An online toy and gift brand wants a wind-up walking robot for children of five and over. Parents buy it as a small surprise, and children want a friendly figure that sets off across the table by itself. It should look hand-modelled from coloured dough, soft and matt, with one big eye, antennae, and arms ending in claws. It needs no battery and no setting up.

It is a cheap product, but returns would soon eat the margin. It travels in a small carton through parcel post and must walk straight out of the box. Children will wind it too far, twist it the wrong way, pull at it and drop it. None of this may stop it walking. It is used indoors on level tables and must stand by itself when it stops. The brand accepts a small-parts warning for children under three.

The maker is a general toy factory. It has plastics, rubber and foam presses, a small-metalwork shop, printing, sewing and hand assembly, and has suppliers for die casting, electronics, wire goods and packaging.

| Target | Limit |
|---|---|
| Yearly volume | 100,000 |
| Size, everything included | 90 mm wide, 90 mm high, 60 mm deep |
| Mass | 30 g at most |
| Walk from one full winding | 200 mm at least |
| Running time from one full winding | 6 s at least |
| Torque to wind it, to the end and beyond | 20 N mm at most |
| Twist the wrong way, feet held | 100 N mm without damage |
| Straight pull on the winding grip | 90 N without coming off |
| Fall on to a hard floor | 0.8 m, still walks |
| Toy safety | EN 71-1 |

The designer's answer:

**1. What one step costs**

At the 30 g limit the toy weighs 0.3 N. I choose a crank throw of 2 mm, which lifts the free foot up to 4 mm above the standing one. The crank then needs 0.3 × 2 = 0.6 N mm for the lift alone. At the estimated 21 g the lift takes 0.4, which leaves 0.2 for friction in the legs and bearings. I estimate 9 mm of travel for each crank turn, so 200 mm takes about 22 turns.

**2. One gear stage to the feet**

The mainspring must fit beside the gears in a narrow body. I use 301 spring steel strip, 4 × 0.1 mm and about 575 mm long, in a 14.8 mm pocket.

- Fully wound, at 0.68 % strain: 193,000 × 4 × 0.1² × 0.0068 / 6 = 8.7 N mm.
- Loss per turn: 64.3 N mm² × 2π / 575 mm = 0.7 N mm. After 8 turns 3.1 N mm is left.

I compare three drives, taking 85 % efficiency for each mesh:

- **Direct drive:** 8 crank turns give 72 mm. Too short.
- **Two stages, 9.5:1:** 8.7 / 9.5 × 0.85² = 0.66 N mm when full. That falls below 0.6 after about one turn.
- **One stage, 32:9:** the winding shaft needs 0.6 × 32/9 / 0.85 = 2.5 N mm, which the spring still gives after 8 turns. They make 28 crank turns, or about 0.26 m. I take this one.

The teeth are module 0.5. Moulded pivots let the main gear and crank move about 0.22 mm apart. The teeth overlap by 1.05 mm, so this takes a fifth of it. At module 0.3 it would take more than a third.

**3. Making it last six seconds**

Left free, the surplus torque would race the feet. A friction brake would waste torque at the end of the run, when little is left. A second branch, 32:9 and 24:9, therefore drives an eight-toothed escape wheel that throws a pendulum anchor to and fro. This resists mostly at speed. One winding passes 8 × 9.48 × 8 = 607 teeth. I estimate 8 s.

**4. A child's hand on the knob**

- **Too far:** the spring's outer hook sits in one of four pocket notches. Overwinding draws it inward, and it skips to the next notch at an estimated 13 to 17 N mm.
- **Wrong way:** the ratchet's two pawls are straight struts, 0.7 × 1.1 mm, 4.2 mm off the axis. At 100 N mm each carries 12 N, or 15 MPa, along its length.
- **Pull:** a 3.2 mm collar on the steel shaft bears on the case. At 90 N the contact pressure is about 24 MPa.

**5. Legs that step and do not fall sideways**

A wire crank bent at both ends could not pass through closed bearing holes. I use a straight 2 mm shaft with a square at each end and press an eccentric on each, half a turn apart. Each leg is a flat 2 mm ABS plate with an eye on its eccentric and a fork on a fixed pin 24.5 mm above the crank. It rocks atan(2/24.5) = 4.7° each way, so the foot follows an oval.

The feet's inner sides are 6.7 mm from the middle. With plain feet the toy would tip toward the lifted foot at each step. Bars at toe and heel reach 5 mm past the middle, so either foot carries the toy alone. The lifted bars pass over the standing ones. The bars are 1.8 × 1.7 mm at the tip, with a sloping web widening them to 3.6 mm behind.

**6. What each axis needs and gets**

| Axis | Needs | Gets | Runs in |
|---|---|---|---|
| Winding shaft | 2.5 N mm | 8.7 falling to 3.1 N mm | both case walls |
| Crank | 0.6 N mm | 8.7 × 9/32 × 0.85 = 2.1 N mm when full, 0.7 after 8 turns | both case walls |
| Intermediate, escape, anchor | friction only | the surplus | nylon pins held at both ends |

**7. A case inside a shell**

The nylon case is 12.8 mm thick, with a partition between spring and gears. It also carries the leg pins, which a bought-in motor would not, so we make the motor ourselves. Two ABS shell halves enclose it, with 1 mm walls that grow to 1.6 mm at the crown. Ribs locate the case, and ledges under the crown pass a push on the head into it. The guide pins stay loose in the shell and carry only the legs.

**8. A dough figure without dough**

Air-drying dough cannot set in a closed mould, and modelling 100,000 figures by hand is not a cheap toy. One painted skin would need a mask for every colour. I press the figure in cured EVA foam, one colour to a piece, with main walls of about 3 mm and a solid head. Keys, square pegs and seats fix each pose before the contact adhesive grips. The price is 28 foam pieces to bond.

**Making**

- **Case halves, partition:** PA6, injection moulded. The partition's core forms the wheel pins, so their centres hold.
- **Gears, ratchet hub, anchor, eccentrics, knob:** acetal, injection moulded. The wheels' gate scars stay off their thrust faces.
- **Shafts:** C10C steel, cold headed with a collar, knurled under the pressed hubs, nickel plated.
- **Mainspring:** coiled from strip and hooked at both ends.
- **Shell, legs, feet:** ABS, injection moulded.
- **Eye:** two polystyrene mouldings, with a barbed stem into the head.
- **Figure:** EVA foam, pressed and cured. Slides form side sockets and windows.
- **Bought in:** strip, wire, resin, foam compound, grease and adhesives. There are no cables or hoses.

**Assembly and service**

1. Press the ratchet hub on the winding shaft and the crank gear on the crankshaft, each up to its collar.
2. Push the spring into its case and lay the partition on.
3. Insert the winding shaft, main gear and crankshaft. Drop the other wheels and the anchor on their pins.
4. Grease, close the gear case and heat-stake three pins.
5. Press on the eccentrics and hang the legs.
6. Fit the left shell, press on the knob and cement the right shell.
7. Lower the torso over the shell and slide the bottom ring up from below. Cement the feet and test the walk.
8. Add collar, head, eye, panel, buttons, antennae and arms.

The motor is sealed in. A faulty toy is replaced, so the walk is tested before the trim goes on.

**Check against the brief**

| Target | Verdict |
|---|---|
| 100,000 a year | Processes suit it; bonding labour not costed |
| 90 × 90 × 60 mm | Met: about 78 wide, 78 high at the top of a step, 50 deep |
| 30 g | Estimated 21 g; to be weighed |
| 200 mm walk | Estimated 0.26 m; to be tested |
| 6 s | Estimated 8 s; to be tested |
| 20 N mm to wind | Estimated 17 at most at the skip, plus the drag of the clicking pawls; to be tested |
| 100 N mm wrong way | Pawls at 15 MPa; whole path to be tested |
| 90 N pull | Collar seat at 24 MPa; the knob's press fit and the shell's ribs are to be tested |
| 0.8 m fall | Not met if it lands on the tip of a foot bar, which stays bent; other landings to be tested |
| Walks after parcel post | Not shown: no carton is designed yet. It must keep loads off the foot bars and arms, and pass a parcel drop test |
| Stands when stopped | Either foot's bars reach 5 mm past the middle; to be tested |
| EN 71-1 | To be tested; carries the small-parts warning |
| Cheap | Not costed; parts and bonding must be priced, and the brand asked for its target |

**Weak spots, all still open**

- The arms are ornaments. A sideways pull of an estimated 4 to 7 N on a claw parts them. The toy still walks, but may be sent back. The arms need deeper pegs, unless the brand agrees to such a loss; it has yet to be asked.
- The foot bars begin to yield at an estimated 4 N on the very tip. Thicker bars would take the room in which they step over each other. Nor can I leave them so: 21 g falling 0.8 m brings 0.21 × 800 = 168 N mm, and at 4 N a tip would need 42 mm to stop it. Before release the feet need bars that spring back in drop tests, yet hold the toy level enough to keep the 1.3 − 0.9 = 0.4 mm left between them. The model still has the bars that stay bent.
- The lifted bars have an estimated 1.3 mm to spare, of which the plays can take 0.9. Warp of the feet must stay within the rest, and is to be measured on the first mouldings.

design.py (build123d, millimetres) builds the pieces and their assembly, and ends with product, the parts list, where each made piece names the folder of its shop programs. Its other words: bodies: what moves as one, the first standing still; joins: how the copies of a body hold; joints: a tree, each at 0 in the pose drawn; after: joints that move first; loops: pins that close a linkage; couples: gears, screws, belts and cables; followers: pushed along until they touch; plucks: bent aside at the tip; springs: their two ends; order: each copy with the way it comes from, and how far; show: about six seconds of the product at work; along: threaded on before the wire is fixed; pushed: stays until it is moved on; yearly: how many are made in a year; spec: the ratings, loads, sizes and flows of such a product; balances: it walks, flies, swims or balances. Part 1 of 2:

FILE: design.py
"""Wind-up walking robot: a clockwork walker inside a figure of foam dough."""
from functools import cache
from math import acos, atan2, cos, degrees, dist, pi, radians, sin, sqrt, tan

from build123d import *


ON_BASE = (Align.CENTER, Align.CENTER, Align.MIN)
DRAFT = 1.0
WALL = 1.0
PLAY, SHAFT_PLAY = 0.2, 0.15  # of moulded bearings on moulded pins, and on steel wire, on the diameter
GRIP, KNOB_GRIP = 0.02, 0.05  # of hubs on their shafts, on the diameter; a straight knurl's crests cut 0.1 more
FIT, CLOSE_FIT = 0.15, 0.05  # of glued pegs, and of the pins and tenons that set a distance
SLIP = 0.05  # the least step or gap
FLOAT = 0.15  # end float on each side of a wheel
LEAD_IN, BEARING_LEAD_IN, FUNNEL, INSIDE_R = 0.3, 0.15, 0.45, 0.35


def polar(radius, angle, centre=(0, 0)):
    return (centre[0] + radius * cos(radians(angle)), centre[1] + radius * sin(radians(angle)))


def bearing(a, b):
    return degrees(atan2(b[1] - a[1], b[0] - a[0]))


# ---- Gear train. Every axis lies along X; its place is (y, z). The main gear drives the crank below it through one mesh,
# so that a knob wound clockwise walks the toy forward, and the escape wheel above it through two.
MODULE = 0.5
PRESSURE_ANGLE, SHIFT, ROOT_ROUND = 20, 0.35, 0.3
# Long teeth on the wheels keep a contact ratio of 1.3, and of 1.0 with every play taken up outward; the wheels give the backlash
WHEEL_ADDENDUM, WHEEL_DEDENDUM, BACKLASH = 1.15, 1.25, 0.14
PINION_ADDENDUM, PINION_DEDENDUM = 0.95, 1.4
MAIN_TEETH, MID_TEETH, PINION_TEETH = 32, 24, 9
MAIN_TO_PINION = MODULE * (MAIN_TEETH + PINION_TEETH) / 2
MID_TO_PINION = MODULE * (MID_TEETH + PINION_TEETH) / 2
MID_BEARING, ESCAPE_BEARING, ANCHOR_BEARING = 58, 134, 232  # each from the axis before
ESCAPE_TO_ANCHOR, CRANK_TO_GUIDE = 6.1, 24.5
ARBOR_AT = (-2.4, 21.7)
CRANK_AT = (0, ARBOR_AT[1] - sqrt(MAIN_TO_PINION**2 - ARBOR_AT[0] ** 2))
MID_AT = polar(MAIN_TO_PINION, MID_BEARING, ARBOR_AT)
ESCAPE_AT = polar(MID_TO_PINION, ESCAPE_BEARING, MID_AT)
ANCHOR_AT = polar(ESCAPE_TO_ANCHOR, ANCHOR_BEARING, ESCAPE_AT)
GUIDE_AT = polar(CRANK_TO_GUIDE, 90, CRANK_AT)
WHEEL_PINS = [MID_AT, ESCAPE_AT, ANCHOR_AT]
ARBOR_D, ARBOR_END = 2.0, -30.0
CRANKSHAFT_D, CRANK_SQUARE, CRANK_POINT, CRANK_HUB_D = 2.0, 1.5, 0.35, 4.4
WHEEL_PIN_D, WHEEL_HUB_D, SHAFT_CHAMFER = 1.4, 3.2, 0.2
ARBOR_COLLAR_D, CRANK_COLLAR_D, COLLAR_LENGTH = 3.2, 3.0, 0.6


def meshed(wheel_at, wheel_angle, wheel_teeth, pinion_at):
    """The angle at which a pinion stands in mesh with its wheel."""
    line = bearing(wheel_at, pinion_at)
    return (line + 180 + 180 / PINION_TEETH + (line - wheel_angle) * wheel_teeth / PINION_TEETH) % (360 / PINION_TEETH)


ARBOR_ANGLE = 240
CRANK_ANGLE = meshed(ARBOR_AT, ARBOR_ANGLE, MAIN_TEETH, CRANK_AT)
MID_ANGLE = meshed(ARBOR_AT, ARBOR_ANGLE, MAIN_TEETH, MID_AT)
ESCAPE_ANGLE = meshed(MID_AT, MID_ANGLE, MID_TEETH, ESCAPE_AT)

# ---- Motor case and the planes of the wheels, along X
CASE_HALF, SPRING_ROOM = 6.4, 4.3
CASE_FLOOR = CASE_HALF - WALL
PARTITION_FROM = SPRING_ROOM - CASE_FLOOR
PARTITION_TO = PARTITION_FROM + WALL
TRAIN_FROM, TRAIN_TO = PARTITION_TO + FLOAT, CASE_FLOOR - FLOAT
FIRST_PLANE = TRAIN_FROM + FLOAT
HUB_FROM = 2 * FLOAT - CASE_FLOOR
COLLAR_FROM = HUB_FROM - COLLAR_LENGTH
FACE_WIDTH, PLANE_GAP, THRUST_GAP = 1.0, 0.45, 0.1
THIRD_PLANE = TRAIN_TO - FLOAT - FACE_WIDTH
SECOND_PLANE = THIRD_PLANE - PLANE_GAP - FACE_WIDTH
MAIN_FROM, MAIN_TO = FIRST_PLANE + THRUST_GAP, SECOND_PLANE - PLANE_GAP
GATE_SINK, WELL_WIDTH, WELL_OVERRUN = 0.6, 1.2, 0.4  # the wheels' gates lie below their thrust faces
GATE_PLANE = TRAIN_TO - GATE_SINK
CASE_FRONT, CASE_BACK, CASE_BOTTOM, CASE_TOP = -13.5, 10.9, 10.9, 41.8
CASE_BROW, CASE_NAPE, CASE_KNEE = -9.8, 8.6, 33.0  # where the top begins and ends (y), and where the back begins to lean (z)
CASE_CORNER, CASE_BROW_R, CASE_NAPE_R, CASE_KNEE_R, CASE_EDGE = 1.8, 4.5, 3.0, 8.0, 0.6
BELLY_R, BELLY_BLEND = 4.3, 1.5  # round the crank gear
STAKES_AT = [(-11.5, CASE_BOTTOM + CASE_CORNER), (CASE_BACK - CASE_CORNER, CASE_BOTTOM + CASE_CORNER), (6.8, 39.2)]
CASE_PIN_D, CASE_PIN_TIP_D, CASE_PIN_PILOT, POST_D, STAKE_D, STAKE_HEIGHT = 1.4, 1.3, 1.5, 3.1, 2.6, 0.6
ARBOR_BOSS_D, ARBOR_BOSS_TOP_D, ARBOR_BOSS_HEIGHT = 5.2, 4.0, 1.1
ROOM_CORNER = 0.6
GUIDE_PIN_D, GUIDE_SHOULDER_D, GUIDE_PIN_END = 2.0, 4.0, 11.2

# ---- Mainspring. Wound tight it gives 8.7 N mm, and for 8 turns more than the 2.5 that the greased walker needs: 28 cycles, 0.26 m, 8 s
STRIP_WIDTH, STRIP_THICKNESS = 4.0, 0.1
WINDING_TURNS, WOUND_STRAIN = 7, 0.0068
# The inner hook lies in a notch of the round drum, below the coils
DRUM_R, DRUM_TIP_R, DRUM_NOTCH_R, DRUM_FLOOR_TO, DRUM_RAMP_TO = 2.6, 1.6, 1.8, 25, 65
NOSE_R, INNER_HOOK, INNER_TAB = 0.4, 115, 0.2
# The outer hook lies in one of the pocket's notches. Overwinding draws it inward, and at about 15 N mm it skips to the next
POCKET_R, POCKET_WALL, SLIP_NOTCHES, SLIP_DEPTH, SLIP_FLOOR_TO, SLIP_RAMP_TO = 7.4, 1.9, 4, 1.1, 8, 24
OUTER_HOOK, OUTER_TAB = 110, 0.45
HOOK_R = NOSE_R + STRIP_THICKNESS / 2
FIRST_COIL_R, LAST_COIL_R = DRUM_R + STRIP_THICKNESS / 2, POCKET_R - STRIP_THICKNESS / 2
DRUM_NOSE, POCKET_NOSE = (DRUM_R - NOSE_R, 0), (POCKET_R + NOSE_R, 0)
EYE_COILS, PACK_FROM, HALF_COILS = (FIRST_COIL_R, FIRST_COIL_R, 3.0, 3.5), 4.0, 30  # the radius at each half turn, with a turn of the run left
COIL_ENDS = [*EYE_COILS, *[PACK_FROM + k * (LAST_COIL_R - PACK_FROM) / HALF_COILS for k in range(HALF_COILS + 1)]]
COIL_RADII = [(inner + outer) / 2 for inner, outer in zip(COIL_ENDS, COIL_ENDS[1:])]
SPRING_BENDS = [(-INNER_HOOK, HOOK_R), *[(-180, radius) for radius in COIL_RADII], (OUTER_HOOK, HOOK_R)]
SPRING_START = polar(INNER_TAB, INNER_HOOK + 90, polar(HOOK_R, INNER_HOOK, DRUM_NOSE))
SPRING_END = polar(OUTER_TAB, OUTER_HOOK - 90, polar(HOOK_R, OUTER_HOOK + 180, POCKET_NOSE))
SPRING_MIDDLE = SPRING_ROOM / 2 - CASE_FLOOR

# ---- Ratchet. The pawls are straight struts, so that a twist the wrong way only presses them along their length
NOTCHES, CREST_R, NOTCH_R = 8, 5.9, 6.3
PAWL_OFFSET, PAWL_THICKNESS, PAWL_WIDTH, PAWL_RAKE = 4.2, 0.7, 1.1, 12
SPOKE = [(-3.2, PAWL_OFFSET + PAWL_THICKNESS / 2), (-4.4, 2.5), (-2.6, -0.6), (-1.9, 1.8), (-2.4, 3.0), (-2.4, PAWL_OFFSET - PAWL_THICKNESS / 2)]
PAWL_TIP = (sqrt((NOTCH_R - SLIP) ** 2 - SPOKE[0][1] ** 2), SPOKE[0][1])
MAIN_HUB_D, HUB_DISC_D = 3.8, 5.8
RATCHET_TO = FIRST_PLANE + PAWL_WIDTH

# ---- Escapement. It neither jams nor skips with the two axes 0.2 out of place
STAR_TEETH, STAR_R, STAR_ROOT_R = 8, 4.0, 2.8
STAR_TOOTH = [(STAR_ROOT_R, -3), (STAR_R, -1.5), (STAR_R, 1.5), (STAR_ROOT_R, 14), (STAR_ROOT_R, 28)]  # radius and angle
STAR_ANGLE = 6  # a tooth's angle with the anchor at rest
PALLET_SPAN, PALLET_R, PALLET_LAND, PALLET_FACE_ANGLE = 110, 3.65, 3, 11
YOKE_INNER_R, YOKE_OUTER_R, ANCHOR_SWING = 4.9, 5.8, 10
BOB_KNEE, BOB_AT, BOB_D, BOB_ARM_WIDTH = (-0.9, -11.0), (1.0, -15.6), 5.4, 2.0  # from the anchor's axis

# ---- Legs
THROW, ECCENTRIC_D, ECCENTRIC_FLANGE_D = 2.0, 7.6, 8.5
LEG_FROM, LEG_THICKNESS, LEG_FRONT, LEG_BACK, LEG_RIM = 7.9, 2.0, -2.4, 3.2, 1.6
LEG_X, LEG_TO = LEG_FROM + LEG_THICKNESS / 2, LEG_FROM + LEG_THICKNESS
SHIN_WIDTH, ARBOR_NOTCH = 8.0, 5.2
ECCENTRIC_FROM, CRANKSHAFT_HALF = CASE_HALF + FLOAT, LEG_TO - THRUST_GAP
LEG_TILT = degrees(atan2(THROW, CRANK_TO_GUIDE))

# ---- Feet; the left toe stands ahead. The bars of the lifted foot step over those of the other with 1.3 to spare, of which the plays take 0.9
FOOT_INNER, FOOT_OUTER, FOOT_WAIST, FOOT_HALF = 6.7, 21.4, 20.4, 15.5
FOOT_CORNER, WAIST_AT, WAIST_R, WAIST_HALF = 4.2, 1.0, 20, 8.0
RIM_HEIGHT, RIM_EDGE, SOLE_EDGE, BAR_WIDTH, BAR_TIP = 1.7, 0.65, 0.5, 1.8, -5.0
GUSSET_TOE, GUSSET_HEIGHT = 5.2, 2.6
WEB_WIDTH, WEB_EDGE, WEB_END = 3.6, 0.6, -3.5  # a sloping web inside each bar, widest at its root
UPPER_ROWS = [  # y, width, height
    (-14.6, 9.6, 1.4), (-13.9, 11.1, 2.9), (-12.6, 12.4, 4.3), (-10.6, 13.1, 5.5), (-8.2, 13.3, 6.2), (-5.6, 13.1, 6.4),
    (-2.9, 12.6, 6.2), (-0.2, 12.1, 5.8), (2.5, 12.0, 5.6), (5.2, 12.5, 5.9), (8.0, 13.0, 6.2), (10.6, 13.0, 5.9),
    (12.6, 12.4, 4.9), (13.9, 11.1, 3.1), (14.6, 9.6, 1.4),
]
HOLLOW_ROWS = [
    (-13.3, 9.2, 1.0), (-12.4, 10.8, 2.7), (-10.4, 11.9, 4.2), (-8.1, 12.2, 5.0), (-5.6, 12.0, 5.3), (-2.9, 11.5, 5.1),
    (-0.2, 11.0, 4.7), (2.5, 10.9, 4.5), (5.2, 11.4, 4.8), (8.0, 11.9, 5.1), (10.4, 11.8, 4.7), (12.3, 10.9, 3.4), (13.4, 9.2, 1.0),
]
UPPER_FULLNESS = 0.72
SOCKET_FLOOR = 1.5  # above the sole
SOLE_DROP = SOLE_EDGE + (CRANK_AT[1] - SOLE_EDGE - (FOOT_HALF - SOLE_EDGE) * sin(radians(LEG_TILT))) / cos(radians(LEG_TILT))

# ---- Knob
KNOB_D, KNOB_LENGTH, KNOB_HUB_D, KNOB_HUB_LENGTH, KNOB_END = 6.7, 7.2, 4.9, 2.4, -32.4
KNOB_RIBS, KNOB_RIB_DEPTH, KNOB_EDGE, KNOB_SHOULDER = 40, 0.1, 0.7, 0.4

# ---- Torso and the core shell under it
TORSO_FROM, TORSO_TO, TORSO_R, TORSO_LEAN = 18.8, 42.2, 18.2, 6.5
DOUGH_WALL = 3.0
SHAFT_GAP = 1.0
CORE_BOTTOM, SKIRT_R = 9.8, 16.3
CORE_TOP, CORE_SHOULDER, CORE_CROWN, CROWN_WALL, SKIRT_SLOPE = 45.0, 3.0, 1.0, 1.6, 1.0
SHELL_PEGS = [(side * y, z) for y, z in ((4.6, 43.1), (14.4, 17.6)) for side in (-1, 1)]
PEG_D, PEG_LENGTH, PEG_BOSS_D = 1.4, 2.4, 3.4
RIBS = [(18.0, 12.0), (26.0, 9.4), (31.0, 8.4)]  # height, and the width of the notch that the leg swings in
RIB_THICKNESS, LEAST_DRAFT, NEST_GAP = 1.0, 0.6, 0.1
SHAFT_HOLE_D, FLOOR_WINDOW = 3.0, 16.0


def torso_r(z):
    return TORSO_R - (z - TORSO_FROM) * tan(radians(TORSO_LEAN))


def core_r(z):
    return torso_r(z) - DOUGH_WALL


KEY_WIDTH, KEY_LENGTH, KEY_DEPTH, KEY_TAPER = 4.0, 9.0, 2.6, 10  # of pads and panel, in the torso
CREST_WIDTH, CREST_LENGTH, CREST_HEIGHT = 2.0, 8.0, 2.0  # on the core's crown, in the head
LUG_DEPTH, LUG_FROM = 3.0, 46.0  # in the collar
ARM_PEG, ARM_PEG_LENGTH, ELBOW_PEG_LENGTH = 3.0, 2.4, 1.6  # square
RING_FROM, RING_FOOT_R, RING_R, RING_WIDEST = 10.2, 17.0, 20.4, 15.6
COLLAR_TO, COLLAR_R, COLLAR_EDGE_R = 50.5, 16.8, 15.7
HEAD_R, HEAD_WIDEST, HEAD_TOP, HEAD_FULLNESS = 16.5, 57.8, 77.0, 0.57
NECK_R = core_r(TORSO_TO)
EYE_AT, EYE_TILT = (0, -16.2, 61.0), 9
RED_D, BLUE_D, IRIS_D, PUPIL_D = 17.0, 13.0, 8.7, 6.5
RED_RIM, RED_FRONT, BLUE_RIM, BLUE_FRONT = -1.6, 0.0, 0.3, 1.9  # along the eye's axis, from the face
IRIS_BACK, PUPIL_BACK, EYE_FRONT = 1.5, 2.5, 5.2
BLUE_BACK = IRIS_BACK - DOUGH_WALL  # the discs lie deep in the face
RED_BACK = BLUE_BACK - DOUGH_WALL
STEM_D, DISC_FLARE = 2.4, 30
BARBS, BARB_D, BARB_PITCH = 3, 3.2, 1.8
STEM_END = RED_BACK - WALL - BARBS * BARB_PITCH
STEM_HOLE_DEPTH = RED_BACK - STEM_END + LEAD_IN
STALK_D, STALK_Z, STALK_X, STALK_BEND = 3.3, 61.7, 20.1, 1.9
STALK_ROOT, STALK_FLAT, STALK_FLAT_TO, BALL_SEAT = 11.5, 0.5, 15.0, 1.2
BALL_D, BALL_Z = 6.8, 71.4
BUTTON_D, BUTTON_HEIGHT, BUTTON_BACK_D, BUTTON_WIDEST = 5.8, 3.0, 4.2, 1.1
COLLAR_BUTTON_Z, COLLAR_BUTTON_ANGLE, COLLAR_BUTTON_SINK = 46.2, 18.5, 1.0
PANEL_Z, PANEL_WIDTH, PANEL_LENGTH, PANEL_CORNER, PANEL_EDGE = 30.0, 8.8, 23.8, 1.4, 0.9
PANEL_BUTTON_PITCH, PANEL_BUTTON_DROP, PANEL_BUTTON_SINK = 7.4, 0.4, 0.4
PAD_Z, PAD_HEIGHT, PAD_FACE, PAD_CORNER, PAD_EDGE, PAD_SLOPE = 35.3, 12.3, 21.0, 2.8, 2.1, 7
PAD_DEPTH = 10.4
ARM_Z, ELBOW_X, ELBOW_D = 35.7, 33.1, 8.5
UPPER_ARM_D, UPPER_ARM_RIBS, FOREARM_D, FOREARM_RIBS, RIB_GROOVE = 7.4, 4, 6.5, 5, 0.45
CUFF_FROM, CUFF_D, CUFF_HEIGHT, CUFF_EDGE = 14.8, 9.9, 5.0, 2.3  # from the elbow's centre
CLAW_ROOT, CLAW_D, CLAW_BEND, CLAW_FLARE, CLAW_FINGER, CLAW_TIP_D = 20.7, 3.8, 3.7, 18, 3.5, 4.8
LEFT_ARM_IN, LEFT_ARM_DOWN, LEFT_CLAW_ROLL, RIGHT_ARM_OUT = 6, 9, 7, 1


def on_axis(at, angle=0):
    """A place on a cross axis: the piece's Z lies along the robot's X."""
    return Plane.YZ.location * Pos(*at) * Rot(0, 0, angle)


EYE_PLACE = Pos(*EYE_AT) * Rot(90 - EYE_TILT, 0, 0)
PANEL_PLACE = Pos(0, -torso_r(PANEL_Z), PANEL_Z) * Rot(90 - TORSO_LEAN, 0, 0)
PANEL_BUTTONS = [Pos(0, k * PANEL_BUTTON_PITCH - PANEL_BUTTON_DROP, DOUGH_WALL - PANEL_BUTTON_SINK) for k in (1, 0, -1)]
COLLAR_BUTTONS = [Rot(0, 0, side * COLLAR_BUTTON_ANGLE) * Pos(0, COLLAR_BUTTON_SINK - COLLAR_R, COLLAR_BUTTON_Z) * Rot(90, 0, 0) for side in (-1, 1)]
PAD_PLACE = on_axis((0, PAD_Z))
LEFT_SIDE = Rot(0, 0, 180)
STALK_PLACE = Pos(STALK_X, 0, STALK_Z) * Rot(90, 0, 0)
RIGHT_ELBOW, LEFT_ELBOW = Pos(ELBOW_X, 0, ARM_Z), Pos(-ELBOW_X, 0, ARM_Z)
RIGHT_UPPER_ARM, LEFT_UPPER_ARM = RIGHT_ELBOW * Rot(0, -90, 0), LEFT_ELBOW * Rot(0, 90, 0)
RIGHT_FOREARM = RIGHT_ELBOW * Rot(0, RIGHT_ARM_OUT, 0)
LEFT_FOREARM = LEFT_ELBOW * Rot(0, 0, LEFT_ARM_IN) * Rot(90 + LEFT_ARM_DOWN, 0, 0) * Rot(0, 0, LEFT_CLAW_ROLL)
CLAW_ON_ARM = Rot(90, 0, 0)


# ======== Clockwork ========
def gear_outline(teeth, shift, addendum, dedendum, backlash):
    """Involute teeth; the first one points along +X."""
    pitch_r, pressure = MODULE * teeth / 2, radians(PRESSURE_ANGLE)
    base_r, tip_r, root_r = pitch_r * cos(pressure), pitch_r + MODULE * (shift + addendum), pitch_r + MODULE * (shift - dedendum)
    thickness = MODULE * (pi / 2 + 2 * shift * tan(pressure)) - backlash

    def half_angle(r):
        roll = acos(min(base_r / r, 1))
        return degrees(thickness / (2 * pitch_r) + tan(pressure) - pressure - tan(roll) + roll)

    foot_r = root_r + ROOT_ROUND * MODULE
    flank_r = max(base_r, foot_r)
    radii = [flank_r + (tip_r - flank_r) * share for share in (0, 0.25, 0.6, 1)]
    with BuildSketch() as outline:
        with BuildLine():
            for k in range(teeth):
                middle, step = k * 360 / teeth, 360 / teeth
                for side in (-1, 1):
                    flank = [polar(r, middle + side * half_angle(r)) for r in radii]
                    if foot_r < base_r - SLIP:
                        Line(polar(foot_r, middle + side * half_angle(foot_r)), flank[0])
                    else:
                        flank[0] = polar(foot_r, middle + side * half_angle(foot_r))
                    Spline(*flank)
                RadiusArc(polar(tip_r, middle - half_angle(tip_r)), polar(tip_r, middle + half_angle(tip_r)), -tip_r)
                ThreePointArc(polar(foot_r, middle + half_angle(foot_r)), polar(root_r, middle + step / 2), polar(foot_r, middle + step - half_angle(foot_r)))
        make_face()
    return outline.sketch


def wheel_outline(teeth):
    return gear_outline(teeth, -SHIFT, WHEEL_ADDENDUM, WHEEL_DEDENDUM, BACKLASH)


def pinion_outline():
    return gear_outline(PINION_TEETH, SHIFT, PINION_ADDENDUM, PINION_DEDENDUM, 0)


def stepped_section(steps, point=SHAFT_CHAMFER):
    """Half section of a spindle from (from, to, diameter) steps, with a lead-in at each end."""
    corners = [(d / 2, z) for start, end, d in steps for z in (start, end)]
    (first_r, first_z), (last_r, last_z) = corners[0], corners[-1]
    with BuildSketch(Plane.XZ) as section:
        with BuildLine():
            Polyline((0, first_z), (first_r - point, first_z), (first_r, first_z + point), *corners[1:-1],
                     (last_r, last_z - point), (last_r - point, last_z), (0, last_z), close=True)
        make_face()
    return section.sketch


def bore_section(d, start, end, lead_in=LEAD_IN):
    """Half section of a bore that is entered at its start, over a lead-in."""
    way = 1 if end > start else -1
    with BuildSketch(Plane.XZ) as section:
        with BuildLine():
            Polyline((0, start), (d / 2 + 2 * lead_in / 3, start), (d / 2, start + way * lead_in), (d / 2, end), (0, end), close=True)
        make_face()
    return section.sketch


def gate_well(hub_d):
    """The floor of a notch in a hub's end, in which the gate's scar stays clear of the case."""
    with BuildSketch(Plane.XY.offset(GATE_PLANE)) as well:
        RectangleRounded(hub_d / 2 + WELL_OVERRUN, WELL_WIDTH, INSIDE_R, align=(Align.MIN, Align.CENTER))
    return well.sketch


def make_arbor():  # knurled under the knob and the ratchet hub
    with BuildPart() as arbor:
        # It runs in both walls of the case. The collar takes a pull on the knob, and the ratchet hub is pressed up to it
        revolve(stepped_section([(ARBOR_END, COLLAR_FROM, ARBOR_D), (COLLAR_FROM, HUB_FROM, ARBOR_COLLAR_D),
                                 (HUB_FROM, CASE_HALF + ARBOR_BOSS_HEIGHT, ARBOR_D)]), Axis.Z)
    return arbor.part


def make_crankshaft():  # knurled under the gear's hub only
    collar = FIRST_PLANE - COLLAR_LENGTH
    with BuildPart() as shaft:
        # The crank gear is pressed up to the collar
        revolve(stepped_section([(-CRANKSHAFT_HALF, collar, CRANKSHAFT_D), (collar, FIRST_PLANE, CRANK_COLLAR_D),
                                 (FIRST_PLANE, CRANKSHAFT_HALF, CRANKSHAFT_D)], CRANK_POINT), Axis.Z)
        # Squares clock the eccentrics, and their shoulders set the end float
        for side in (-1, 1):
            with BuildSketch(Plane.XY.offset(side * ECCENTRIC_FROM)):
                Circle(CRANKSHAFT_D)
                Rectangle(CRANK_SQUARE, CRANK_SQUARE, mode=Mode.SUBTRACT)
            extrude(amount=side * (CRANKSHAFT_HALF - ECCENTRIC_FROM), mode=Mode.SUBTRACT)
    return shaft.part


def make_mainspring():
    with BuildPart() as spring:
        with BuildLine() as strip:
            run = PolarLine(SPRING_START, INNER_TAB, INNER_HOOK - 90)
            for angle, radius in SPRING_BENDS:
                run = JernArc(run @ 1, run % 1, radius, angle)
            Line(run @ 1, SPRING_END)
        with BuildSketch(Plane(origin=SPRING_START, x_dir=polar(1, INNER_HOOK), z_dir=polar(1, INNER_HOOK - 90))):
            Rectangle(STRIP_THICKNESS, STRIP_WIDTH)
        sweep(path=strip.wire())
    return spring.part


def make_ratchet_hub():
    with BuildPart() as hub:
        # Round drum with the notch that the spring hooks in; its ramp lets the arbor overrun a slack spring
        with BuildSketch(Plane.XY.offset(HUB_FROM)):
            with BuildLine():
                rim = CenterArc((0, 0), DRUM_R, DRUM_RAMP_TO, 360 - DRUM_RAMP_TO)
                nose = CenterArc(DRUM_NOSE, NOSE_R, 0, INNER_HOOK)
                Polyline(nose @ 1, polar(INNER_TAB + SLIP, INNER_HOOK + 90, tuple(nose @ 1)), polar(DRUM_NOTCH_R, DRUM_FLOOR_TO), rim @ 0)
            make_face()
        extrude(amount=PARTITION_FROM - HUB_FROM)
        # Cone that opens the spring's eye and lifts its hook, at whatever angle the hub comes in
        with BuildSketch(Plane.XZ):
            Polygon((DRUM_TIP_R, HUB_FROM), (2 * DRUM_R, HUB_FROM), (2 * DRUM_R, HUB_FROM + 2 * DRUM_R - DRUM_TIP_R), align=None)
        revolve(axis=Axis.Z, mode=Mode.SUBTRACT)
        # Disc that shuts the partition's hole, so that the inner coils stay in their plane
        with Locations((0, 0, PARTITION_FROM)):
            Cylinder(HUB_DISC_D / 2, FIRST_PLANE - PARTITION_FROM, align=ON_BASE)
        # Two pawls on stiff spokes, round the seat of the main gear's hub
        with BuildSketch(Plane.XY.offset(FIRST_PLANE)):
            Circle(HUB_DISC_D / 2)
            heel = polar(PAWL_THICKNESS / cos(radians(PAWL_RAKE)), -90 - PAWL_RAKE, PAWL_TIP)
            with PolarLocations(0, 2):
                Polygon(*SPOKE, heel, PAWL_TIP, align=None)
            Circle(MAIN_HUB_D / 2 + FLOAT, mode=Mode.SUBTRACT)
        extrude(amount=PAWL_WIDTH)
        revolve(bore_section(ARBOR_D - GRIP, HUB_FROM, FIRST_PLANE), Axis.Z, mode=Mode.SUBTRACT)
    return hub.part


def make_main_gear():
    root = polar(SLIP, 90 - PAWL_RAKE, PAWL_TIP)
    crest = polar(2 * (NOTCH_R - CREST_R) / sqrt(3), -90 - PAWL_RAKE, root)
    with BuildPart() as gear:
        extrude(Pos(0, 0, MAIN_FROM) * wheel_outline(MAIN_TEETH), MAIN_TO - MAIN_FROM)
        # Recess with the ratchet's notches; their raked faces draw the pawls in
        with BuildSketch(Plane.XY.offset(MAIN_FROM)):
            with BuildLine():
                (root_r, root_angle), (crest_r, crest_angle) = [(dist((0, 0), at), bearing((0, 0), at)) for at in (root, crest)]
                for turn in range(0, 360, 360 // NOTCHES):
                    start, end = turn + root_angle, turn + crest_angle + 360 / NOTCHES
                    Line(polar(crest_r, turn + crest_angle), polar(root_r, start))
                    ThreePointArc(polar(root_r, start), polar((root_r + crest_r) / 2, (start + end) / 2), polar(crest_r, end))
            make_face()
        extrude(amount=RATCHET_TO + THRUST_GAP - MAIN_FROM, mode=Mode.SUBTRACT)
        # The hub runs on the arbor over its whole length, under the teeth too
        revolve(stepped_section([(MAIN_FROM, TRAIN_TO, MAIN_HUB_D)]), Axis.Z)
        fillet(gear.edges().filter_by(GeomType.CIRCLE).filter_by_position(Axis.Z, MAIN_TO - SLIP, MAIN_TO + SLIP).sort_by_distance((0, 0, MAIN_TO))[0], INSIDE_R)
        revolve(bore_section(ARBOR_D + SHAFT_PLAY, MAIN_FROM, TRAIN_TO, BEARING_LEAD_IN), Axis.Z, mode=Mode.SUBTRACT)
        extrude(gate_well(MAIN_HUB_D), GATE_SINK, mode=Mode.SUBTRACT)
    return gear.part


def make_intermediate_gear():
    with BuildPart() as gear:
        with Locations((0, 0, TRAIN_FROM)):
            Cylinder(WHEEL_HUB_D / 2, TRAIN_TO - TRAIN_FROM, align=ON_BASE)
        extrude(Pos(0, 0, FIRST_PLANE) * pinion_outline(), SECOND_PLANE - FIRST_PLANE)
        extrude(Pos(0, 0, SECOND_PLANE) * wheel_outline(MID_TEETH), FACE_WIDTH)
        revolve(bore_section(WHEEL_PIN_D + PLAY, TRAIN_FROM, TRAIN_TO), Axis.Z, mode=Mode.SUBTRACT)
        extrude(gate_well(WHEEL_HUB_D), GATE_SINK, mode=Mode.SUBTRACT)
    return gear.part


def make_crank_gear():
    with BuildPart() as gear:
        extrude(Pos(0, 0, FIRST_PLANE) * pinion_outline(), SECOND_PLANE - FIRST_PLANE)
        # Only the thick hub grips the knurl; under the teeth the bore clears it
        with Locations((0, 0, SECOND_PLANE)):
            Cylinder(CRANK_HUB_D / 2, GATE_PLANE - SECOND_PLANE, align=ON_BASE)
        revolve(bore_section(CRANKSHAFT_D + 2 * SLIP, FIRST_PLANE, SECOND_PLANE, BEARING_LEAD_IN), Axis.Z, mode=Mode.SUBTRACT)
        with Locations((0, 0, FIRST_PLANE)):
            Cylinder((CRANKSHAFT_D - GRIP) / 2, TRAIN_TO, align=ON_BASE, mode=Mode.SUBTRACT)
    return gear.part


def make_escape_wheel():
    with BuildPart() as wheel:
        with Locations((0, 0, TRAIN_FROM)):
            Cylinder(WHEEL_HUB_D / 2, TRAIN_TO - TRAIN_FROM, align=ON_BASE)
        extrude(Pos(0, 0, MAIN_TO) * pinion_outline(), THIRD_PLANE - MAIN_TO)
        with BuildSketch(Plane.XY.offset(THIRD_PLANE)):
            Polygon(*[polar(r, STAR_ANGLE - ESCAPE_ANGLE + k * 360 / STAR_TEETH + angle) for k in range(STAR_TEETH) for r, angle in STAR_TOOTH], align=None)
        extrude(amount=FACE_WIDTH)
        revolve(bore_section(WHEEL_PIN_D + PLAY, TRAIN_FROM, TRAIN_TO), Axis.Z, mode=Mode.SUBTRACT)
        extrude(gate_well(WHEEL_HUB_D), GATE_SINK, mode=Mode.SUBTRACT)
    return wheel.part


def make_anchor():
    wheel = polar(-ESCAPE_TO_ANCHOR, ANCHOR_BEARING)
    entry, leaving = ANCHOR_BEARING + PALLET_SPAN / 2, ANCHOR_BEARING - PALLET_SPAN / 2

    def pallet(angle):
        back, face = angle - PALLET_LAND / 2, angle + PALLET_LAND / 2
        return [polar(YOKE_INNER_R, back, wheel), polar(PALLET_R, back, wheel), polar(PALLET_R, face, wheel), polar(YOKE_INNER_R, face + PALLET_FACE_ANGLE, wheel)]

    with BuildPart() as anchor:
        # The long hub keeps it upright on its pin
        with Locations((0, 0, TRAIN_FROM)):
            Cylinder(WHEEL_HUB_D / 2, TRAIN_TO - TRAIN_FROM, align=ON_BASE)
        # Yoke with a pallet at each end
        with BuildSketch(Plane.XY.offset(THIRD_PLANE)):
            with BuildLine():
                entry_pallet = Polyline(*pallet(entry), polar(YOKE_OUTER_R, entry, wheel))
                exit_pallet = Polyline(*pallet(leaving)[::-1], polar(YOKE_OUTER_R, leaving + PALLET_FACE_ANGLE, wheel))
                RadiusArc(entry_pallet @ 0, exit_pallet @ 0, YOKE_INNER_R)
                RadiusArc(entry_pallet @ 1, exit_pallet @ 1, YOKE_OUTER_R)
            make_face()
        extrude(amount=FACE_WIDTH)
        # Pendulum; it hangs past the main gear's hub
        with BuildSketch(Plane.XY.offset(SECOND_PLANE)):
            for start, end in (((0, 0), BOB_KNEE), (BOB_KNEE, BOB_AT)):
                SlotCenterPoint(((start[0] + end[0]) / 2, (start[1] + end[1]) / 2), end, BOB_ARM_WIDTH)
            with Locations(BOB_AT):
                Circle(BOB_D / 2)
        extrude(amount=THIRD_PLANE + FACE_WIDTH - SECOND_PLANE)
        revolve(bore_section(WHEEL_PIN_D + PLAY, TRAIN_FROM, TRAIN_TO), Axis.Z, mode=Mode.SUBTRACT)
    return anchor.part


def make_eccentric():
    with BuildPart() as eccentric:
        revolve(stepped_section([(ECCENTRIC_FROM, LEG_FROM - FLOAT, ECCENTRIC_FLANGE_D), (LEG_FROM - FLOAT, CRANKSHAFT_HALF, ECCENTRIC_D)]), Axis.Z)
        with BuildSketch(Plane.XY.offset(ECCENTRIC_FROM)):
            with Locations((-THROW, 0)):
                RectangleRounded(CRANK_SQUARE - GRIP, CRANK_SQUARE - GRIP, THRUST_GAP)
        extrude(amount=CRANKSHAFT_HALF - ECCENTRIC_FROM, mode=Mode.SUBTRACT)
    return eccentric.part


# ======== Motor case ========
@cache
def case_outline(inset=0.0):
    with BuildSketch() as outline:
        corners = [((CASE_FRONT, CASE_BOTTOM), CASE_CORNER), ((CASE_BACK, CASE_BOTTOM), CASE_CORNER), ((CASE_BACK, CASE_KNEE), CASE_KNEE_R),
                   ((CASE_NAPE, CASE_TOP), CASE_NAPE_R), ((CASE_BROW, CASE_TOP), CASE_BROW_R)]
        Polygon(*[corner for corner, _ in corners], align=None)
        with Locations(CRANK_AT):
            Circle(BELLY_R)
        for corner, radius in [*corners, *[((side * BELLY_R, CASE_BOTTOM), BELLY_BLEND) for side in (-1, 1)]]:
            fillet(outline.vertices().sort_by_distance((*corner, 0))[0], radius)
        if inset:
            offset(amount=-inset)
    return outline.sketch


def guide_section(side):
    """Half section of a leg's guide pin on its shoulder."""
    shoulder, r = LEG_FROM - FLOAT, GUIDE_PIN_D / 2
    corners = [(0, CASE_HALF), (GUIDE_SHOULDER_D / 2, CASE_HALF), (GUIDE_SHOULDER_D / 2 - FLOAT, shoulder), (r, shoulder),
               (r, GUIDE_PIN_END - LEAD_IN), (r - LEAD_IN, GUIDE_PIN_END), (0, GUIDE_PIN_END)]
    with BuildSketch(Plane.XZ) as section:
        with BuildLine():
            Polyline(*[(x, side * z) for x, z in corners], close=True)
        make_face()
    return Pos(*GUIDE_AT) * section.sketch


def pocket_outline():
    """The spring's pocket with its notches: an undercut face that the outer hook holds on, and a ramp that it slides down."""
    with BuildSketch() as outline:
        with BuildLine():
            for turn in range(0, 360, 360 // SLIP_NOTCHES):
                wall = CenterArc((0, 0), POCKET_R, turn - 360 / SLIP_NOTCHES, 360 / SLIP_NOTCHES - SLIP_RAMP_TO)
                nose = CenterArc(polar(POCKET_NOSE[0], turn), NOSE_R, turn + 180, OUTER_HOOK)
                corner = polar(OUTER_TAB + FLOAT, turn + OUTER_HOOK - 90, tuple(nose @ 1))
                Polyline(wall @ 1, polar(POCKET_R + SLIP_DEPTH, turn - SLIP_FLOOR_TO), corner, nose @ 1)
        make_face()
    return outline.sketch


def make_spring_case(staked=True):  # as moulded, its stakes are longer and have no heads
    rim = Plane.XY.offset(PARTITION_FROM)
    with BuildPart() as case:
        extrude(rim * case_outline(), -SPRING_ROOM - WALL, taper=DRAFT)
        chamfer(case.edges().group_by(Axis.Z)[0], CASE_EDGE)
        # Room round the pocket's wall
        with BuildSketch(rim):
            add(case_outline(WALL + ROOM_CORNER))
            for places, radius in (([ARBOR_AT], POCKET_R + POCKET_WALL), (STAKES_AT, POST_D / 2), ([CRANK_AT], CRANKSHAFT_D / 2 + WALL)):
                with Locations(*places):
                    Circle(radius + ROOM_CORNER, mode=Mode.SUBTRACT)
            offset(amount=ROOM_CORNER)
        extrude(amount=-SPRING_ROOM, taper=DRAFT / 2, mode=Mode.SUBTRACT)
        fillet(case.edges().filter_by_position(Axis.Z, -CASE_FLOOR - SLIP, -CASE_FLOOR + SLIP), INSIDE_R)
        # The spring's pocket, with a lead-in at its rim
        extrude(Pos(*ARBOR_AT, -CASE_FLOOR) * Rot(0, 0, ARBOR_ANGLE) * pocket_outline(), SPRING_ROOM, dir=(0, 0, 1), taper=-DRAFT / 2, mode=Mode.SUBTRACT)
        with Locations((*ARBOR_AT, PARTITION_FROM - 2 * LEAD_IN)):
            Cone(POCKET_R - LEAD_IN, POCKET_R + LEAD_IN, 2 * LEAD_IN, align=ON_BASE, rotation=(0, 0, SLIP_RAMP_TO), mode=Mode.SUBTRACT)
        # Boss with the seat of the arbor's collar
        with Locations((*ARBOR_AT, -CASE_HALF - ARBOR_BOSS_HEIGHT)):
            Cone(ARBOR_BOSS_TOP_D / 2, ARBOR_BOSS_D / 2, ARBOR_BOSS_HEIGHT, align=ON_BASE)
        with Locations((*ARBOR_AT, COLLAR_FROM - FLOAT)):
            Cylinder(ARBOR_COLLAR_D / 2 + PLAY, WALL, align=ON_BASE, mode=Mode.SUBTRACT)
        # Pins for the partition and the gear case
        tail = STAKE_HEIGHT * (STAKE_D / CASE_PIN_TIP_D) ** 2
        stake = [(PARTITION_FROM - WALL, PARTITION_TO + CASE_PIN_PILOT, CASE_PIN_D), (CASE_HALF - FLOAT, CASE_HALF + (0 if staked else tail), CASE_PIN_TIP_D)]
        if staked:
            stake.append((CASE_HALF, CASE_HALF + STAKE_HEIGHT, STAKE_D))
        for at in STAKES_AT:
            revolve(Pos(*at) * stepped_section(stake), Axis((*at, 0), (0, 0, 1)))
        revolve(guide_section(-1), Axis((*GUIDE_AT, 0), (0, 0, 1)))
        # Bearings
        for at, d, start in ((ARBOR_AT, ARBOR_D, COLLAR_FROM - FLOAT), (CRANK_AT, CRANKSHAFT_D, PARTITION_FROM)):
            revolve(Pos(*at) * bore_section(d + SHAFT_PLAY, start, -LEG_FROM, BEARING_LEAD_IN), Axis((*at, 0), (0, 0, 1)), mode=Mode.SUBTRACT)
    return case.part


def make_partition():
    with BuildPart() as partition:
        extrude(Pos(0, 0, PARTITION_FROM) * case_outline(), WALL)
        # Pins that the wheels and the anchor turn on; the gear case holds their tips
        for at in WHEEL_PINS:
            revolve(Pos(*at) * stepped_section([(PARTITION_FROM, CASE_HALF, WHEEL_PIN_D)]), Axis((*at, 0), (0, 0, 1)))
        for at, d in ((ARBOR_AT, HUB_DISC_D), (CRANK_AT, CRANK_COLLAR_D)):
            revolve(Pos(*at) * bore_section(d + 2 * PLAY, PARTITION_TO, PARTITION_FROM, BEARING_LEAD_IN), Axis((*at, 0), (0, 0, 1)), mode=Mode.SUBTRACT)
        for at in STAKES_AT:
            revolve(Pos(*at) * bore_section(CASE_PIN_D + CLOSE_FIT, PARTITION_FROM, PARTITION_TO), Axis((*at, 0), (0, 0, 1)), mode=Mode.SUBTRACT)
    return partition.part


def make_gear_case():
    rim = Plane.XY.offset(PARTITION_TO)
    with BuildPart() as case:
        extrude(rim * case_outline(), CASE_HALF - PARTITION_TO, taper=DRAFT)
        chamfer(case.edges().group_by(Axis.Z)[-1], CASE_EDGE)
        # Room for the wheels, with posts for the pins of the spring case
        with BuildSketch(rim):
            add(case_outline(WALL))
            with Locations(*STAKES_AT):
                Circle(POST_D / 2, mode=Mode.SUBTRACT)
            offset(amount=-ROOM_CORNER)
            offset(amount=ROOM_CORNER)
        extrude(amount=CASE_FLOOR - PARTITION_TO, taper=DRAFT, mode=Mode.SUBTRACT)
        fillet(case.edges().filter_by_position(Axis.Z, CASE_FLOOR - SLIP, CASE_FLOOR + SLIP), INSIDE_R)
        with Locations((*ARBOR_AT, CASE_HALF)):
            Cone(ARBOR_BOSS_D / 2, ARBOR_BOSS_TOP_D / 2, ARBOR_BOSS_HEIGHT, align=ON_BASE)
        revolve(guide_section(1), Axis((*GUIDE_AT, 0), (0, 0, 1)))
        # Bearings and pin holes, each behind a funnel; the long stakes enter first and lead the others in
        holes = [(ARBOR_AT, ARBOR_D + SHAFT_PLAY, CASE_FLOOR, FUNNEL), (CRANK_AT, CRANKSHAFT_D + SHAFT_PLAY, CASE_FLOOR, BEARING_LEAD_IN),
                 *[(at, WHEEL_PIN_D + CLOSE_FIT, CASE_FLOOR, LEAD_IN) for at in WHEEL_PINS], *[(at, CASE_PIN_D + CLOSE_FIT, PARTITION_TO, FUNNEL) for at in STAKES_AT]]
        for at, d, start, lead_in in holes:
            revolve(Pos(*at) * bore_section(d, start, LEG_FROM, lead_in), Axis((*at, 0), (0, 0, 1)), mode=Mode.SUBTRACT)
    return case.part


# ======== Legs, feet and knob ========
def make_leg():
    eye_r, top = (ECCENTRIC_D + PLAY) / 2, CRANK_TO_GUIDE + THROW + GUIDE_PIN_D / 2
    with BuildPart() as leg:
        with BuildSketch() as plate:
            Circle(eye_r + LEG_RIM)
            with Locations((LEG_FRONT, 0)):
                Rectangle(LEG_BACK - LEG_FRONT, top, align=Align.MIN)
            # The shin goes down to the floor of the foot's socket
            Rectangle(SHIN_WIDTH, SOLE_DROP - SOCKET_FLOOR, align=(Align.CENTER, Align.MAX))
            # Notch that passes the arbor, and the fork on the guide pin
            with Locations((ARBOR_AT[0], ARBOR_AT[1] - CRANK_AT[1])):
                SlotCenterToCenter(2 * THROW, ARBOR_NOTCH, rotation=90, mode=Mode.SUBTRACT)
            with Locations((0, top)):
                SlotCenterToCenter(2 * (top - CRANK_TO_GUIDE + THROW + PLAY), GUIDE_PIN_D + PLAY, rotation=90, mode=Mode.SUBTRACT)
            fillet(plate.vertices().group_by(Axis.Y)[-1], LEAD_IN)
            Circle(eye_r, mode=Mode.SUBTRACT)
        extrude(amount=LEG_THICKNESS / 2, both=True)
        chamfer(leg.faces().sort_by(Axis.Y)[0].edges(), LEAD_IN)
    return leg.part


def upper_sections(rows, inner, floor, lean):
    """Sections across a foot: a flat inner face, and a full curve from its top down to the outer side."""
    sections = []
    for y, width, height in rows:
        crest, outer, rise = inner + lean * (height - floor), FOOT_INNER + width, height - floor
        handles = [(outer - 4 * lean * rise, floor + UPPER_FULLNESS * rise), (crest + UPPER_FULLNESS * (outer - crest), height)]
        with BuildSketch(Plane.XZ.offset(-y)) as section:
            with BuildLine():
                Bezier((outer, floor), *handles, (crest, height))
                Polyline((crest, height), (inner, floor), (outer, floor))
            make_face()
        sections.append(section.sketch)
    return sections


def bar_brace():
    """The sloping web inside the heel bar, and the gusset at its root."""
    crest, edge, root = FOOT_HALF - BAR_WIDTH / 2, FOOT_HALF - WEB_WIDTH, FOOT_INNER + WALL
    with BuildPart() as brace:
        with BuildSketch(Plane.YZ.offset(WEB_END)):
            Polygon((edge, 0), (crest, 0), (crest, RIM_HEIGHT), (FOOT_HALF - BAR_WIDTH + FLOAT, RIM_HEIGHT), (edge, WEB_EDGE), align=None)
        extrude(amount=root - WEB_END)
        with BuildSketch():
            Polygon((WEB_END, crest), (WEB_END, FOOT_HALF - BAR_WIDTH + SOLE_EDGE + FLOAT), (-WEB_END / 2, edge), (root, edge), (root, crest), align=None)
        extrude(amount=RIM_HEIGHT, dir=(0, 0, 1), mode=Mode.INTERSECT)
        with BuildSketch(Plane.XZ.offset(-edge)):
            Polygon((GUSSET_TOE, 0), (root, 0), (root, GUSSET_HEIGHT), (FOOT_INNER + FLOAT, GUSSET_HEIGHT), (GUSSET_TOE, WEB_EDGE - FLOAT), align=None)
        extrude(amount=BAR_WIDTH - WEB_WIDTH - FLOAT)
    return brace.part


def make_right_foot():
    lean, bar = tan(radians(DRAFT)), FOOT_HALF - BAR_WIDTH
    brace = bar_brace()
    with BuildPart() as hollow:  # it leaves a boss for the leg's socket
        loft(upper_sections(HOLLOW_ROWS, LEG_FROM - SLIP, -RIM_HEIGHT / 4, lean))
        with BuildSketch(Plane.XY.offset(SOCKET_FLOOR - WALL)):
            with Locations((LEG_X, 0)):
                RectangleRounded(LEG_THICKNESS + 2 * WALL, SHIN_WIDTH + 2 * WALL, WALL / 2)
        extrude(amount=CORE_BOTTOM, taper=-DRAFT, mode=Mode.SUBTRACT)
    with BuildPart() as foot:
        # Sole with its rim, and the bars that reach under the middle of the robot
        with BuildSketch() as sole:
            Polygon((FOOT_INNER, -FOOT_HALF), (FOOT_OUTER, -FOOT_HALF), (FOOT_OUTER, WAIST_AT - WAIST_HALF), (FOOT_WAIST, WAIST_AT),
                    (FOOT_OUTER, WAIST_AT + WAIST_HALF), (FOOT_OUTER, FOOT_HALF), (FOOT_INNER, FOOT_HALF), align=None)
            fillet(sole.vertices().filter_by(lambda v: v.X > FOOT_INNER + 1 and abs(v.Y) < bar), WAIST_R)
            fillet(sole.vertices().filter_by(lambda v: v.X > FOOT_INNER + 1 and abs(v.Y) > bar), FOOT_CORNER)
            with Locations(*[((BAR_TIP + LEG_TO) / 2, end * (FOOT_HALF - BAR_WIDTH / 2)) for end in (-1, 1)]):
                SlotOverall(LEG_TO - BAR_TIP, BAR_WIDTH)
            fillet(sole.vertices().filter_by(lambda v: abs(v.X - FOOT_INNER) < 0.01 and abs(abs(v.Y) - bar) < 0.01), WALL)
        extrude(amount=RIM_HEIGHT)
        fillet(foot.edges().group_by(Axis.Z)[-1], RIM_EDGE)
        fillet(foot.edges().group_by(Axis.Z)[0], SOLE_EDGE)
        add([brace, mirror(brace, Plane.XZ, mode=Mode.PRIVATE)])
        loft(upper_sections(UPPER_ROWS, FOOT_INNER + SLIP, RIM_HEIGHT / 2, lean))
        add(hollow.part, mode=Mode.SUBTRACT)
        with BuildSketch(Plane.XY.offset(SOCKET_FLOOR)):
            with Locations((LEG_X, 0)):
                Rectangle(LEG_THICKNESS + CLOSE_FIT, SHIN_WIDTH + CLOSE_FIT)
        extrude(amount=CORE_BOTTOM, mode=Mode.SUBTRACT)
    return foot.part


def make_left_foot():
    with BuildPart() as foot:
        mirror(make_right_foot(), about=Plane.YZ)
    return foot.part


def make_knob():
    length, grip = KNOB_LENGTH + KNOB_HUB_LENGTH, KNOB_LENGTH - KNOB_SHOULDER
    with BuildPart() as knob:
        # Ribbed grip, a little slimmer at its end for draft
        step = 360 / KNOB_RIBS
        for z in (0, grip):
            crest = KNOB_D / 2 - (grip - z) * tan(radians(DRAFT))
            with BuildSketch(Plane.XY.offset(z)):
                with BuildLine():
                    for k in range(KNOB_RIBS):
                        ThreePointArc(polar(crest - KNOB_RIB_DEPTH, (k - 0.5) * step), polar(crest, k * step), polar(crest - KNOB_RIB_DEPTH, (k + 0.5) * step))
                make_face()
        loft(ruled=True)
        with BuildSketch(Plane.XZ) as blank:
            Rectangle(KNOB_D / 2 + KNOB_RIB_DEPTH / 2, KNOB_LENGTH, align=Align.MIN)
            fillet(blank.vertices().group_by(Axis.X)[-1].sort_by(Axis.Y)[0], KNOB_EDGE + KNOB_RIB_DEPTH)
        revolve(axis=Axis.Z, mode=Mode.INTERSECT)
        # Rounded shoulder and hub
        with Locations((0, 0, grip)):
            Cylinder(KNOB_D / 2 - KNOB_RIB_DEPTH - SLIP, KNOB_SHOULDER, align=ON_BASE)
        fillet(knob.edges().group_by(Axis.Z)[-1], KNOB_SHOULDER - SLIP)
        with BuildSketch(Plane.XY.offset(KNOB_LENGTH)):
            Circle(KNOB_HUB_D / 2)
        extrude(amount=KNOB_HUB_LENGTH, taper=DRAFT)
        revolve(bore_section(ARBOR_D - KNOB_GRIP, length, ARBOR_END - KNOB_END), Axis.Z, mode=Mode.SUBTRACT)
    return knob.part


# ======== Core shell ========
def core_section(inset=0.0):
    """Half section of the core, so far inside its skin: a straight skirt for the ring, a shoulder for the torso, and a cone; the wall grows toward the crown."""
    top = CORE_TOP - inset * CROWN_WALL / WALL
    bottom, eaves, shoulder = CORE_BOTTOM - WALL, top - CORE_CROWN, TORSO_FROM - inset / 2
    with BuildSketch(Plane.XZ) as section:
        with BuildLine():
            Polyline((0, top), (0, bottom), (SKIRT_R - inset, bottom), (SKIRT_R - inset, shoulder),
                     (core_r(shoulder + SKIRT_SLOPE) - inset, shoulder + SKIRT_SLOPE), (core_r(eaves) - inset, eaves))
            TangentArc((0, top), (core_r(eaves) - inset, eaves), tangent=(1, 0))
        make_face()
        fillet(section.vertices().sort_by_distance((core_r(eaves), eaves, 0))[0], CORE_SHOULDER)
    return section.sketch


def half_core(side, inset=0.0):
    """The core on one side of the seam, so far inside its skin; its floor rises outward for draft."""
    with BuildPart() as half:
        revolve(core_section(inset), Axis.Z)
        split(bisect_by=Plane((0, 0, CORE_BOTTOM + inset), z_dir=(-side * tan(radians(DRAFT)), 0, 1)))
        split(bisect_by=Plane((0, 0, 0), z_dir=(side, 0, 0)))
    return half.part


def leg_notch(side, width):
    """The outline of a notch that a leg swings in; its end keeps the leg on, and it widens toward the seam."""
    end = LEG_TO + FLOAT
    lean = end * tan(radians(DRAFT))
    with BuildSketch() as notch:
        Polygon(*[(0, -width / 2 - lean), (side * end, -width / 2), (side * end, width / 2), (0, width / 2 + lean)][::side], align=None)
        fillet(notch.vertices().filter_by(lambda v: abs(v.X) > CASE_HALF), ROOM_CORNER)
    return notch.sketch

def floor_window(side):
    """The opening in the shell's floor for a leg and the motor's belly; the motor stands on the floor at each end of it."""
    with BuildPart() as window:
        extrude(Pos(0, 0, CORE_BOTTOM - WALL) * leg_notch(side, FLOOR_WINDOW), 3 * WALL)
    return window.part


def crest_outline(gap=0.0):
    """A crest along the seam of the crown; it turns the head's eye to the front."""
    with BuildSketch(Plane.YZ) as outline:
        with Locations((0, CORE_TOP - WALL)):
            Trapezoid(CREST_LENGTH + gap, CREST_HEIGHT + WALL + gap, 90 - KEY_TAPER, align=(Align.CENTER, Align.MIN))
    return outline.sketch


def shell_half(side):
    def across(x):
        return Plane.YZ.offset(side * x)

    with BuildPart() as fittings:
        # Ribs that hold the motor and spread a pull on the knob; they arch over the leg
        with BuildSketch(across(0)):
            with Locations(*[(0, z) for z, _ in RIBS]):
                Rectangle(2 * TORSO_R, RIB_THICKNESS)
        extrude(amount=side * TORSO_R, taper=-LEAST_DRAFT)
        for z, width in RIBS:
            extrude(Pos(0, 0, z) * leg_notch(side, width), RIB_THICKNESS, both=True, mode=Mode.SUBTRACT)
        # Bosses of the pegs, and the boss that takes the guide pin and keeps the leg on
        with BuildSketch(across(0)):
            with Locations(*SHELL_PEGS):
                Circle(PEG_BOSS_D / 2)
        extrude(amount=side * TORSO_R, taper=-DRAFT)
        with BuildSketch(across(LEG_TO + FLOAT)):
            with Locations(GUIDE_AT):
                Circle(GUIDE_SHOULDER_D / 2)
        extrude(amount=side * TORSO_R, taper=-DRAFT)
        add(half_core(side, WALL / 2), mode=Mode.INTERSECT)
        # The motor's nest; it leaves flat ledges under the crown's bosses, which bring a push on the head down on to the case
        extrude(across(0) * case_outline(-NEST_GAP), side * CASE_HALF, taper=DRAFT, mode=Mode.SUBTRACT)
    with BuildPart() as shell:
        add(half_core(side))
        add(half_core(side, WALL), mode=Mode.SUBTRACT)
        add(fittings.part)
        extrude(crest_outline(), side * CREST_WIDTH / 2)
        add(floor_window(side), mode=Mode.SUBTRACT)
        # The guide pin is loose in its boss, and carries only the leg
        with BuildSketch(across(LEG_TO)):
            with Locations(GUIDE_AT):
                Circle(GUIDE_PIN_D / 2 + PLAY)
        extrude(amount=side * (GUIDE_PIN_END + LEAD_IN - LEG_TO), mode=Mode.SUBTRACT)
    return shell.part


def make_left_shell():  # its rim shows under the ring
    with BuildPart() as shell:
        add(shell_half(-1))
        for at in SHELL_PEGS:
            revolve(on_axis(at) * bore_section(PEG_D + FIT, 0, -PEG_LENGTH - LEAD_IN), Axis((0, *at), (1, 0, 0)), mode=Mode.SUBTRACT)
        with BuildSketch(Plane.YZ.offset(-LEG_TO)):
            with Locations(ARBOR_AT):
                Circle(SHAFT_HOLE_D / 2)
        extrude(amount=-TORSO_R, mode=Mode.SUBTRACT)
    return shell.part


def make_right_shell():  # its rim shows under the ring
    with BuildPart() as shell:
        add(shell_half(1))
        for at in SHELL_PEGS:
            revolve(on_axis(at) * stepped_section([(-PEG_LENGTH, WALL, PEG_D)]), Axis((0, *at), (1, 0, 0)))
    return shell.part


# ======== Eye: two mouldings, like a soft toy's eye; the pupil's barbed stem passes through the iris and both discs into the head ========
EYE_R = (IRIS_D**2 / 4 + (EYE_FRONT - BLUE_FRONT) ** 2) / (2 * (EYE_FRONT - BLUE_FRONT))
PUPIL_RIM = EYE_FRONT - EYE_R + sqrt(EYE_R**2 - PUPIL_D**2 / 4)


def make_iris():
    with BuildPart() as iris:
        with BuildSketch(Plane.XZ):
            with BuildLine():
                seat, hole = (PUPIL_D + FIT) / 2, (BARB_D + FIT) / 2
                lip = (seat + LEAD_IN, PUPIL_RIM - LEAD_IN)
                Polyline(lip, (seat, PUPIL_RIM - LEAD_IN), (seat, PUPIL_BACK), (hole, PUPIL_BACK), (hole, IRIS_BACK), (IRIS_D / 2, IRIS_BACK), (IRIS_D / 2, BLUE_FRONT))
                RadiusArc(lip, (IRIS_D / 2, BLUE_FRONT), EYE_R / 2)
            make_face()
        revolve(axis=Axis.Z)
    return iris.part


def make_pupil():
    with BuildPart() as pupil:
        with BuildSketch(Plane.XZ):
            with BuildLine():
                Polyline((PUPIL_D / 2, PUPIL_RIM), (PUPIL_D / 2, PUPIL_BACK), (0, PUPIL_BACK), (0, EYE_FRONT))
                RadiusArc((0, EYE_FRONT), (PUPIL_D / 2, PUPIL_RIM), EYE_R)
            make_face()
        revolve(axis=Axis.Z)
        # Stem and barbs
        revolve(stepped_section([(STEM_END, IRIS_BACK, STEM_D), (IRIS_BACK, PUPIL_BACK + WALL, BARB_D)]), Axis.Z)
        with Locations(*[(0, 0, STEM_END + LEAD_IN + k * BARB_PITCH) for k in range(BARBS)]):
            Cone(STEM_D / 2 - SLIP, BARB_D / 2, BARB_PITCH - 2 * LEAD_IN, align=ON_BASE)
    return pupil.part


# ======== Dough ========
def torso_cone():
    with BuildPart() as cone:
        with Locations((0, 0, RING_FROM)):
            Cone(torso_r(RING_FROM), torso_r(COLLAR_TO), COLLAR_TO - RING_FROM, align=ON_BASE, rotation=(0, 0, 90))
    return cone.part


def key_outline(z, gap=0.0):
    """The root of a key that stands in a window of the torso."""
    with BuildSketch(Plane.XY.offset(z)) as outline:
        SlotOverall(KEY_LENGTH + gap, KEY_WIDTH + gap, rotation=90)
    return outline.sketch


def collar_lug(start, gap=0.0):
    """A lug inside the back of the collar; it stands in a keyway of the neck."""
    with BuildPart() as lug:
        with BuildSketch(Plane.XY.offset(start)):
            with Locations((0, NECK_R + WALL)):
                RectangleRounded(KEY_WIDTH + gap, LUG_DEPTH + WALL + gap, WALL / 2, align=(Align.CENTER, Align.MAX))
        extrude(amount=COLLAR_TO - start)
    return lug.part


PAD_KEY, PANEL_KEY = torso_r(PAD_Z - KEY_LENGTH / 2) + SLIP, LEAD_IN
KEY_WINDOWS = [(PAD_PLACE, PAD_KEY), (LEFT_SIDE * PAD_PLACE, PAD_KEY), (PANEL_PLACE, PANEL_KEY)]


def make_torso():
    seat = TORSO_FROM + SKIRT_SLOPE
    with BuildPart() as torso:
        with BuildSketch(Plane.XZ):
            Polygon((SKIRT_R, TORSO_FROM), (TORSO_R, TORSO_FROM), (torso_r(TORSO_TO), TORSO_TO), (NECK_R, TORSO_TO), (core_r(seat), seat), align=None)
        revolve(axis=Axis.Z)
        # Gap round the winding shaft
        with BuildSketch(Plane.YZ):
            with Locations((ARBOR_AT[0], TORSO_FROM)):
                SlotCenterToCenter(2 * (ARBOR_AT[1] - TORSO_FROM), ARBOR_D + 2 * SHAFT_GAP, rotation=90)
        extrude(amount=-RING_R, mode=Mode.SUBTRACT)
        # Windows for the keys of the pads and the panel
        for place, root in KEY_WINDOWS:
            extrude(place * key_outline(root, FIT), -2 * KEY_DEPTH, taper=KEY_TAPER, mode=Mode.SUBTRACT)
    return torso.part


@cache
def make_bottom_ring():
    bore = SKIRT_R + FIT / 2  # it slides up the core's skirt as far as the torso
    with BuildPart() as ring:
        with BuildSketch(Plane.XZ):
            with BuildLine():
                Polyline((RING_FOOT_R, RING_FROM), (bore, RING_FROM), (bore, TORSO_FROM - WALL), (bore + FUNNEL, TORSO_FROM), (TORSO_R, TORSO_FROM))
                TangentArc((RING_R, RING_WIDEST), (TORSO_R, TORSO_FROM), tangent=(0, 1))
                TangentArc((RING_R, RING_WIDEST), (RING_FOOT_R, RING_FROM), tangent=(0, -1))
            make_face()
        revolve(axis=Axis.Z)
    return ring.part


@cache
def make_button():
    with BuildPart() as button:
        with BuildSketch(Plane.XZ):
            with BuildLine():
                Polyline((0, BUTTON_HEIGHT), (0, 0), (BUTTON_BACK_D / 2, 0))
                TangentArc((BUTTON_D / 2, BUTTON_WIDEST), (BUTTON_BACK_D / 2, 0), tangent=(0, -1))
                Bezier((BUTTON_D / 2, BUTTON_WIDEST), (BUTTON_D / 2, (BUTTON_WIDEST + BUTTON_HEIGHT) / 2), (BUTTON_D / 4, BUTTON_HEIGHT), (0, BUTTON_HEIGHT))
            make_face()
        revolve(axis=Axis.Z)
    return button.part
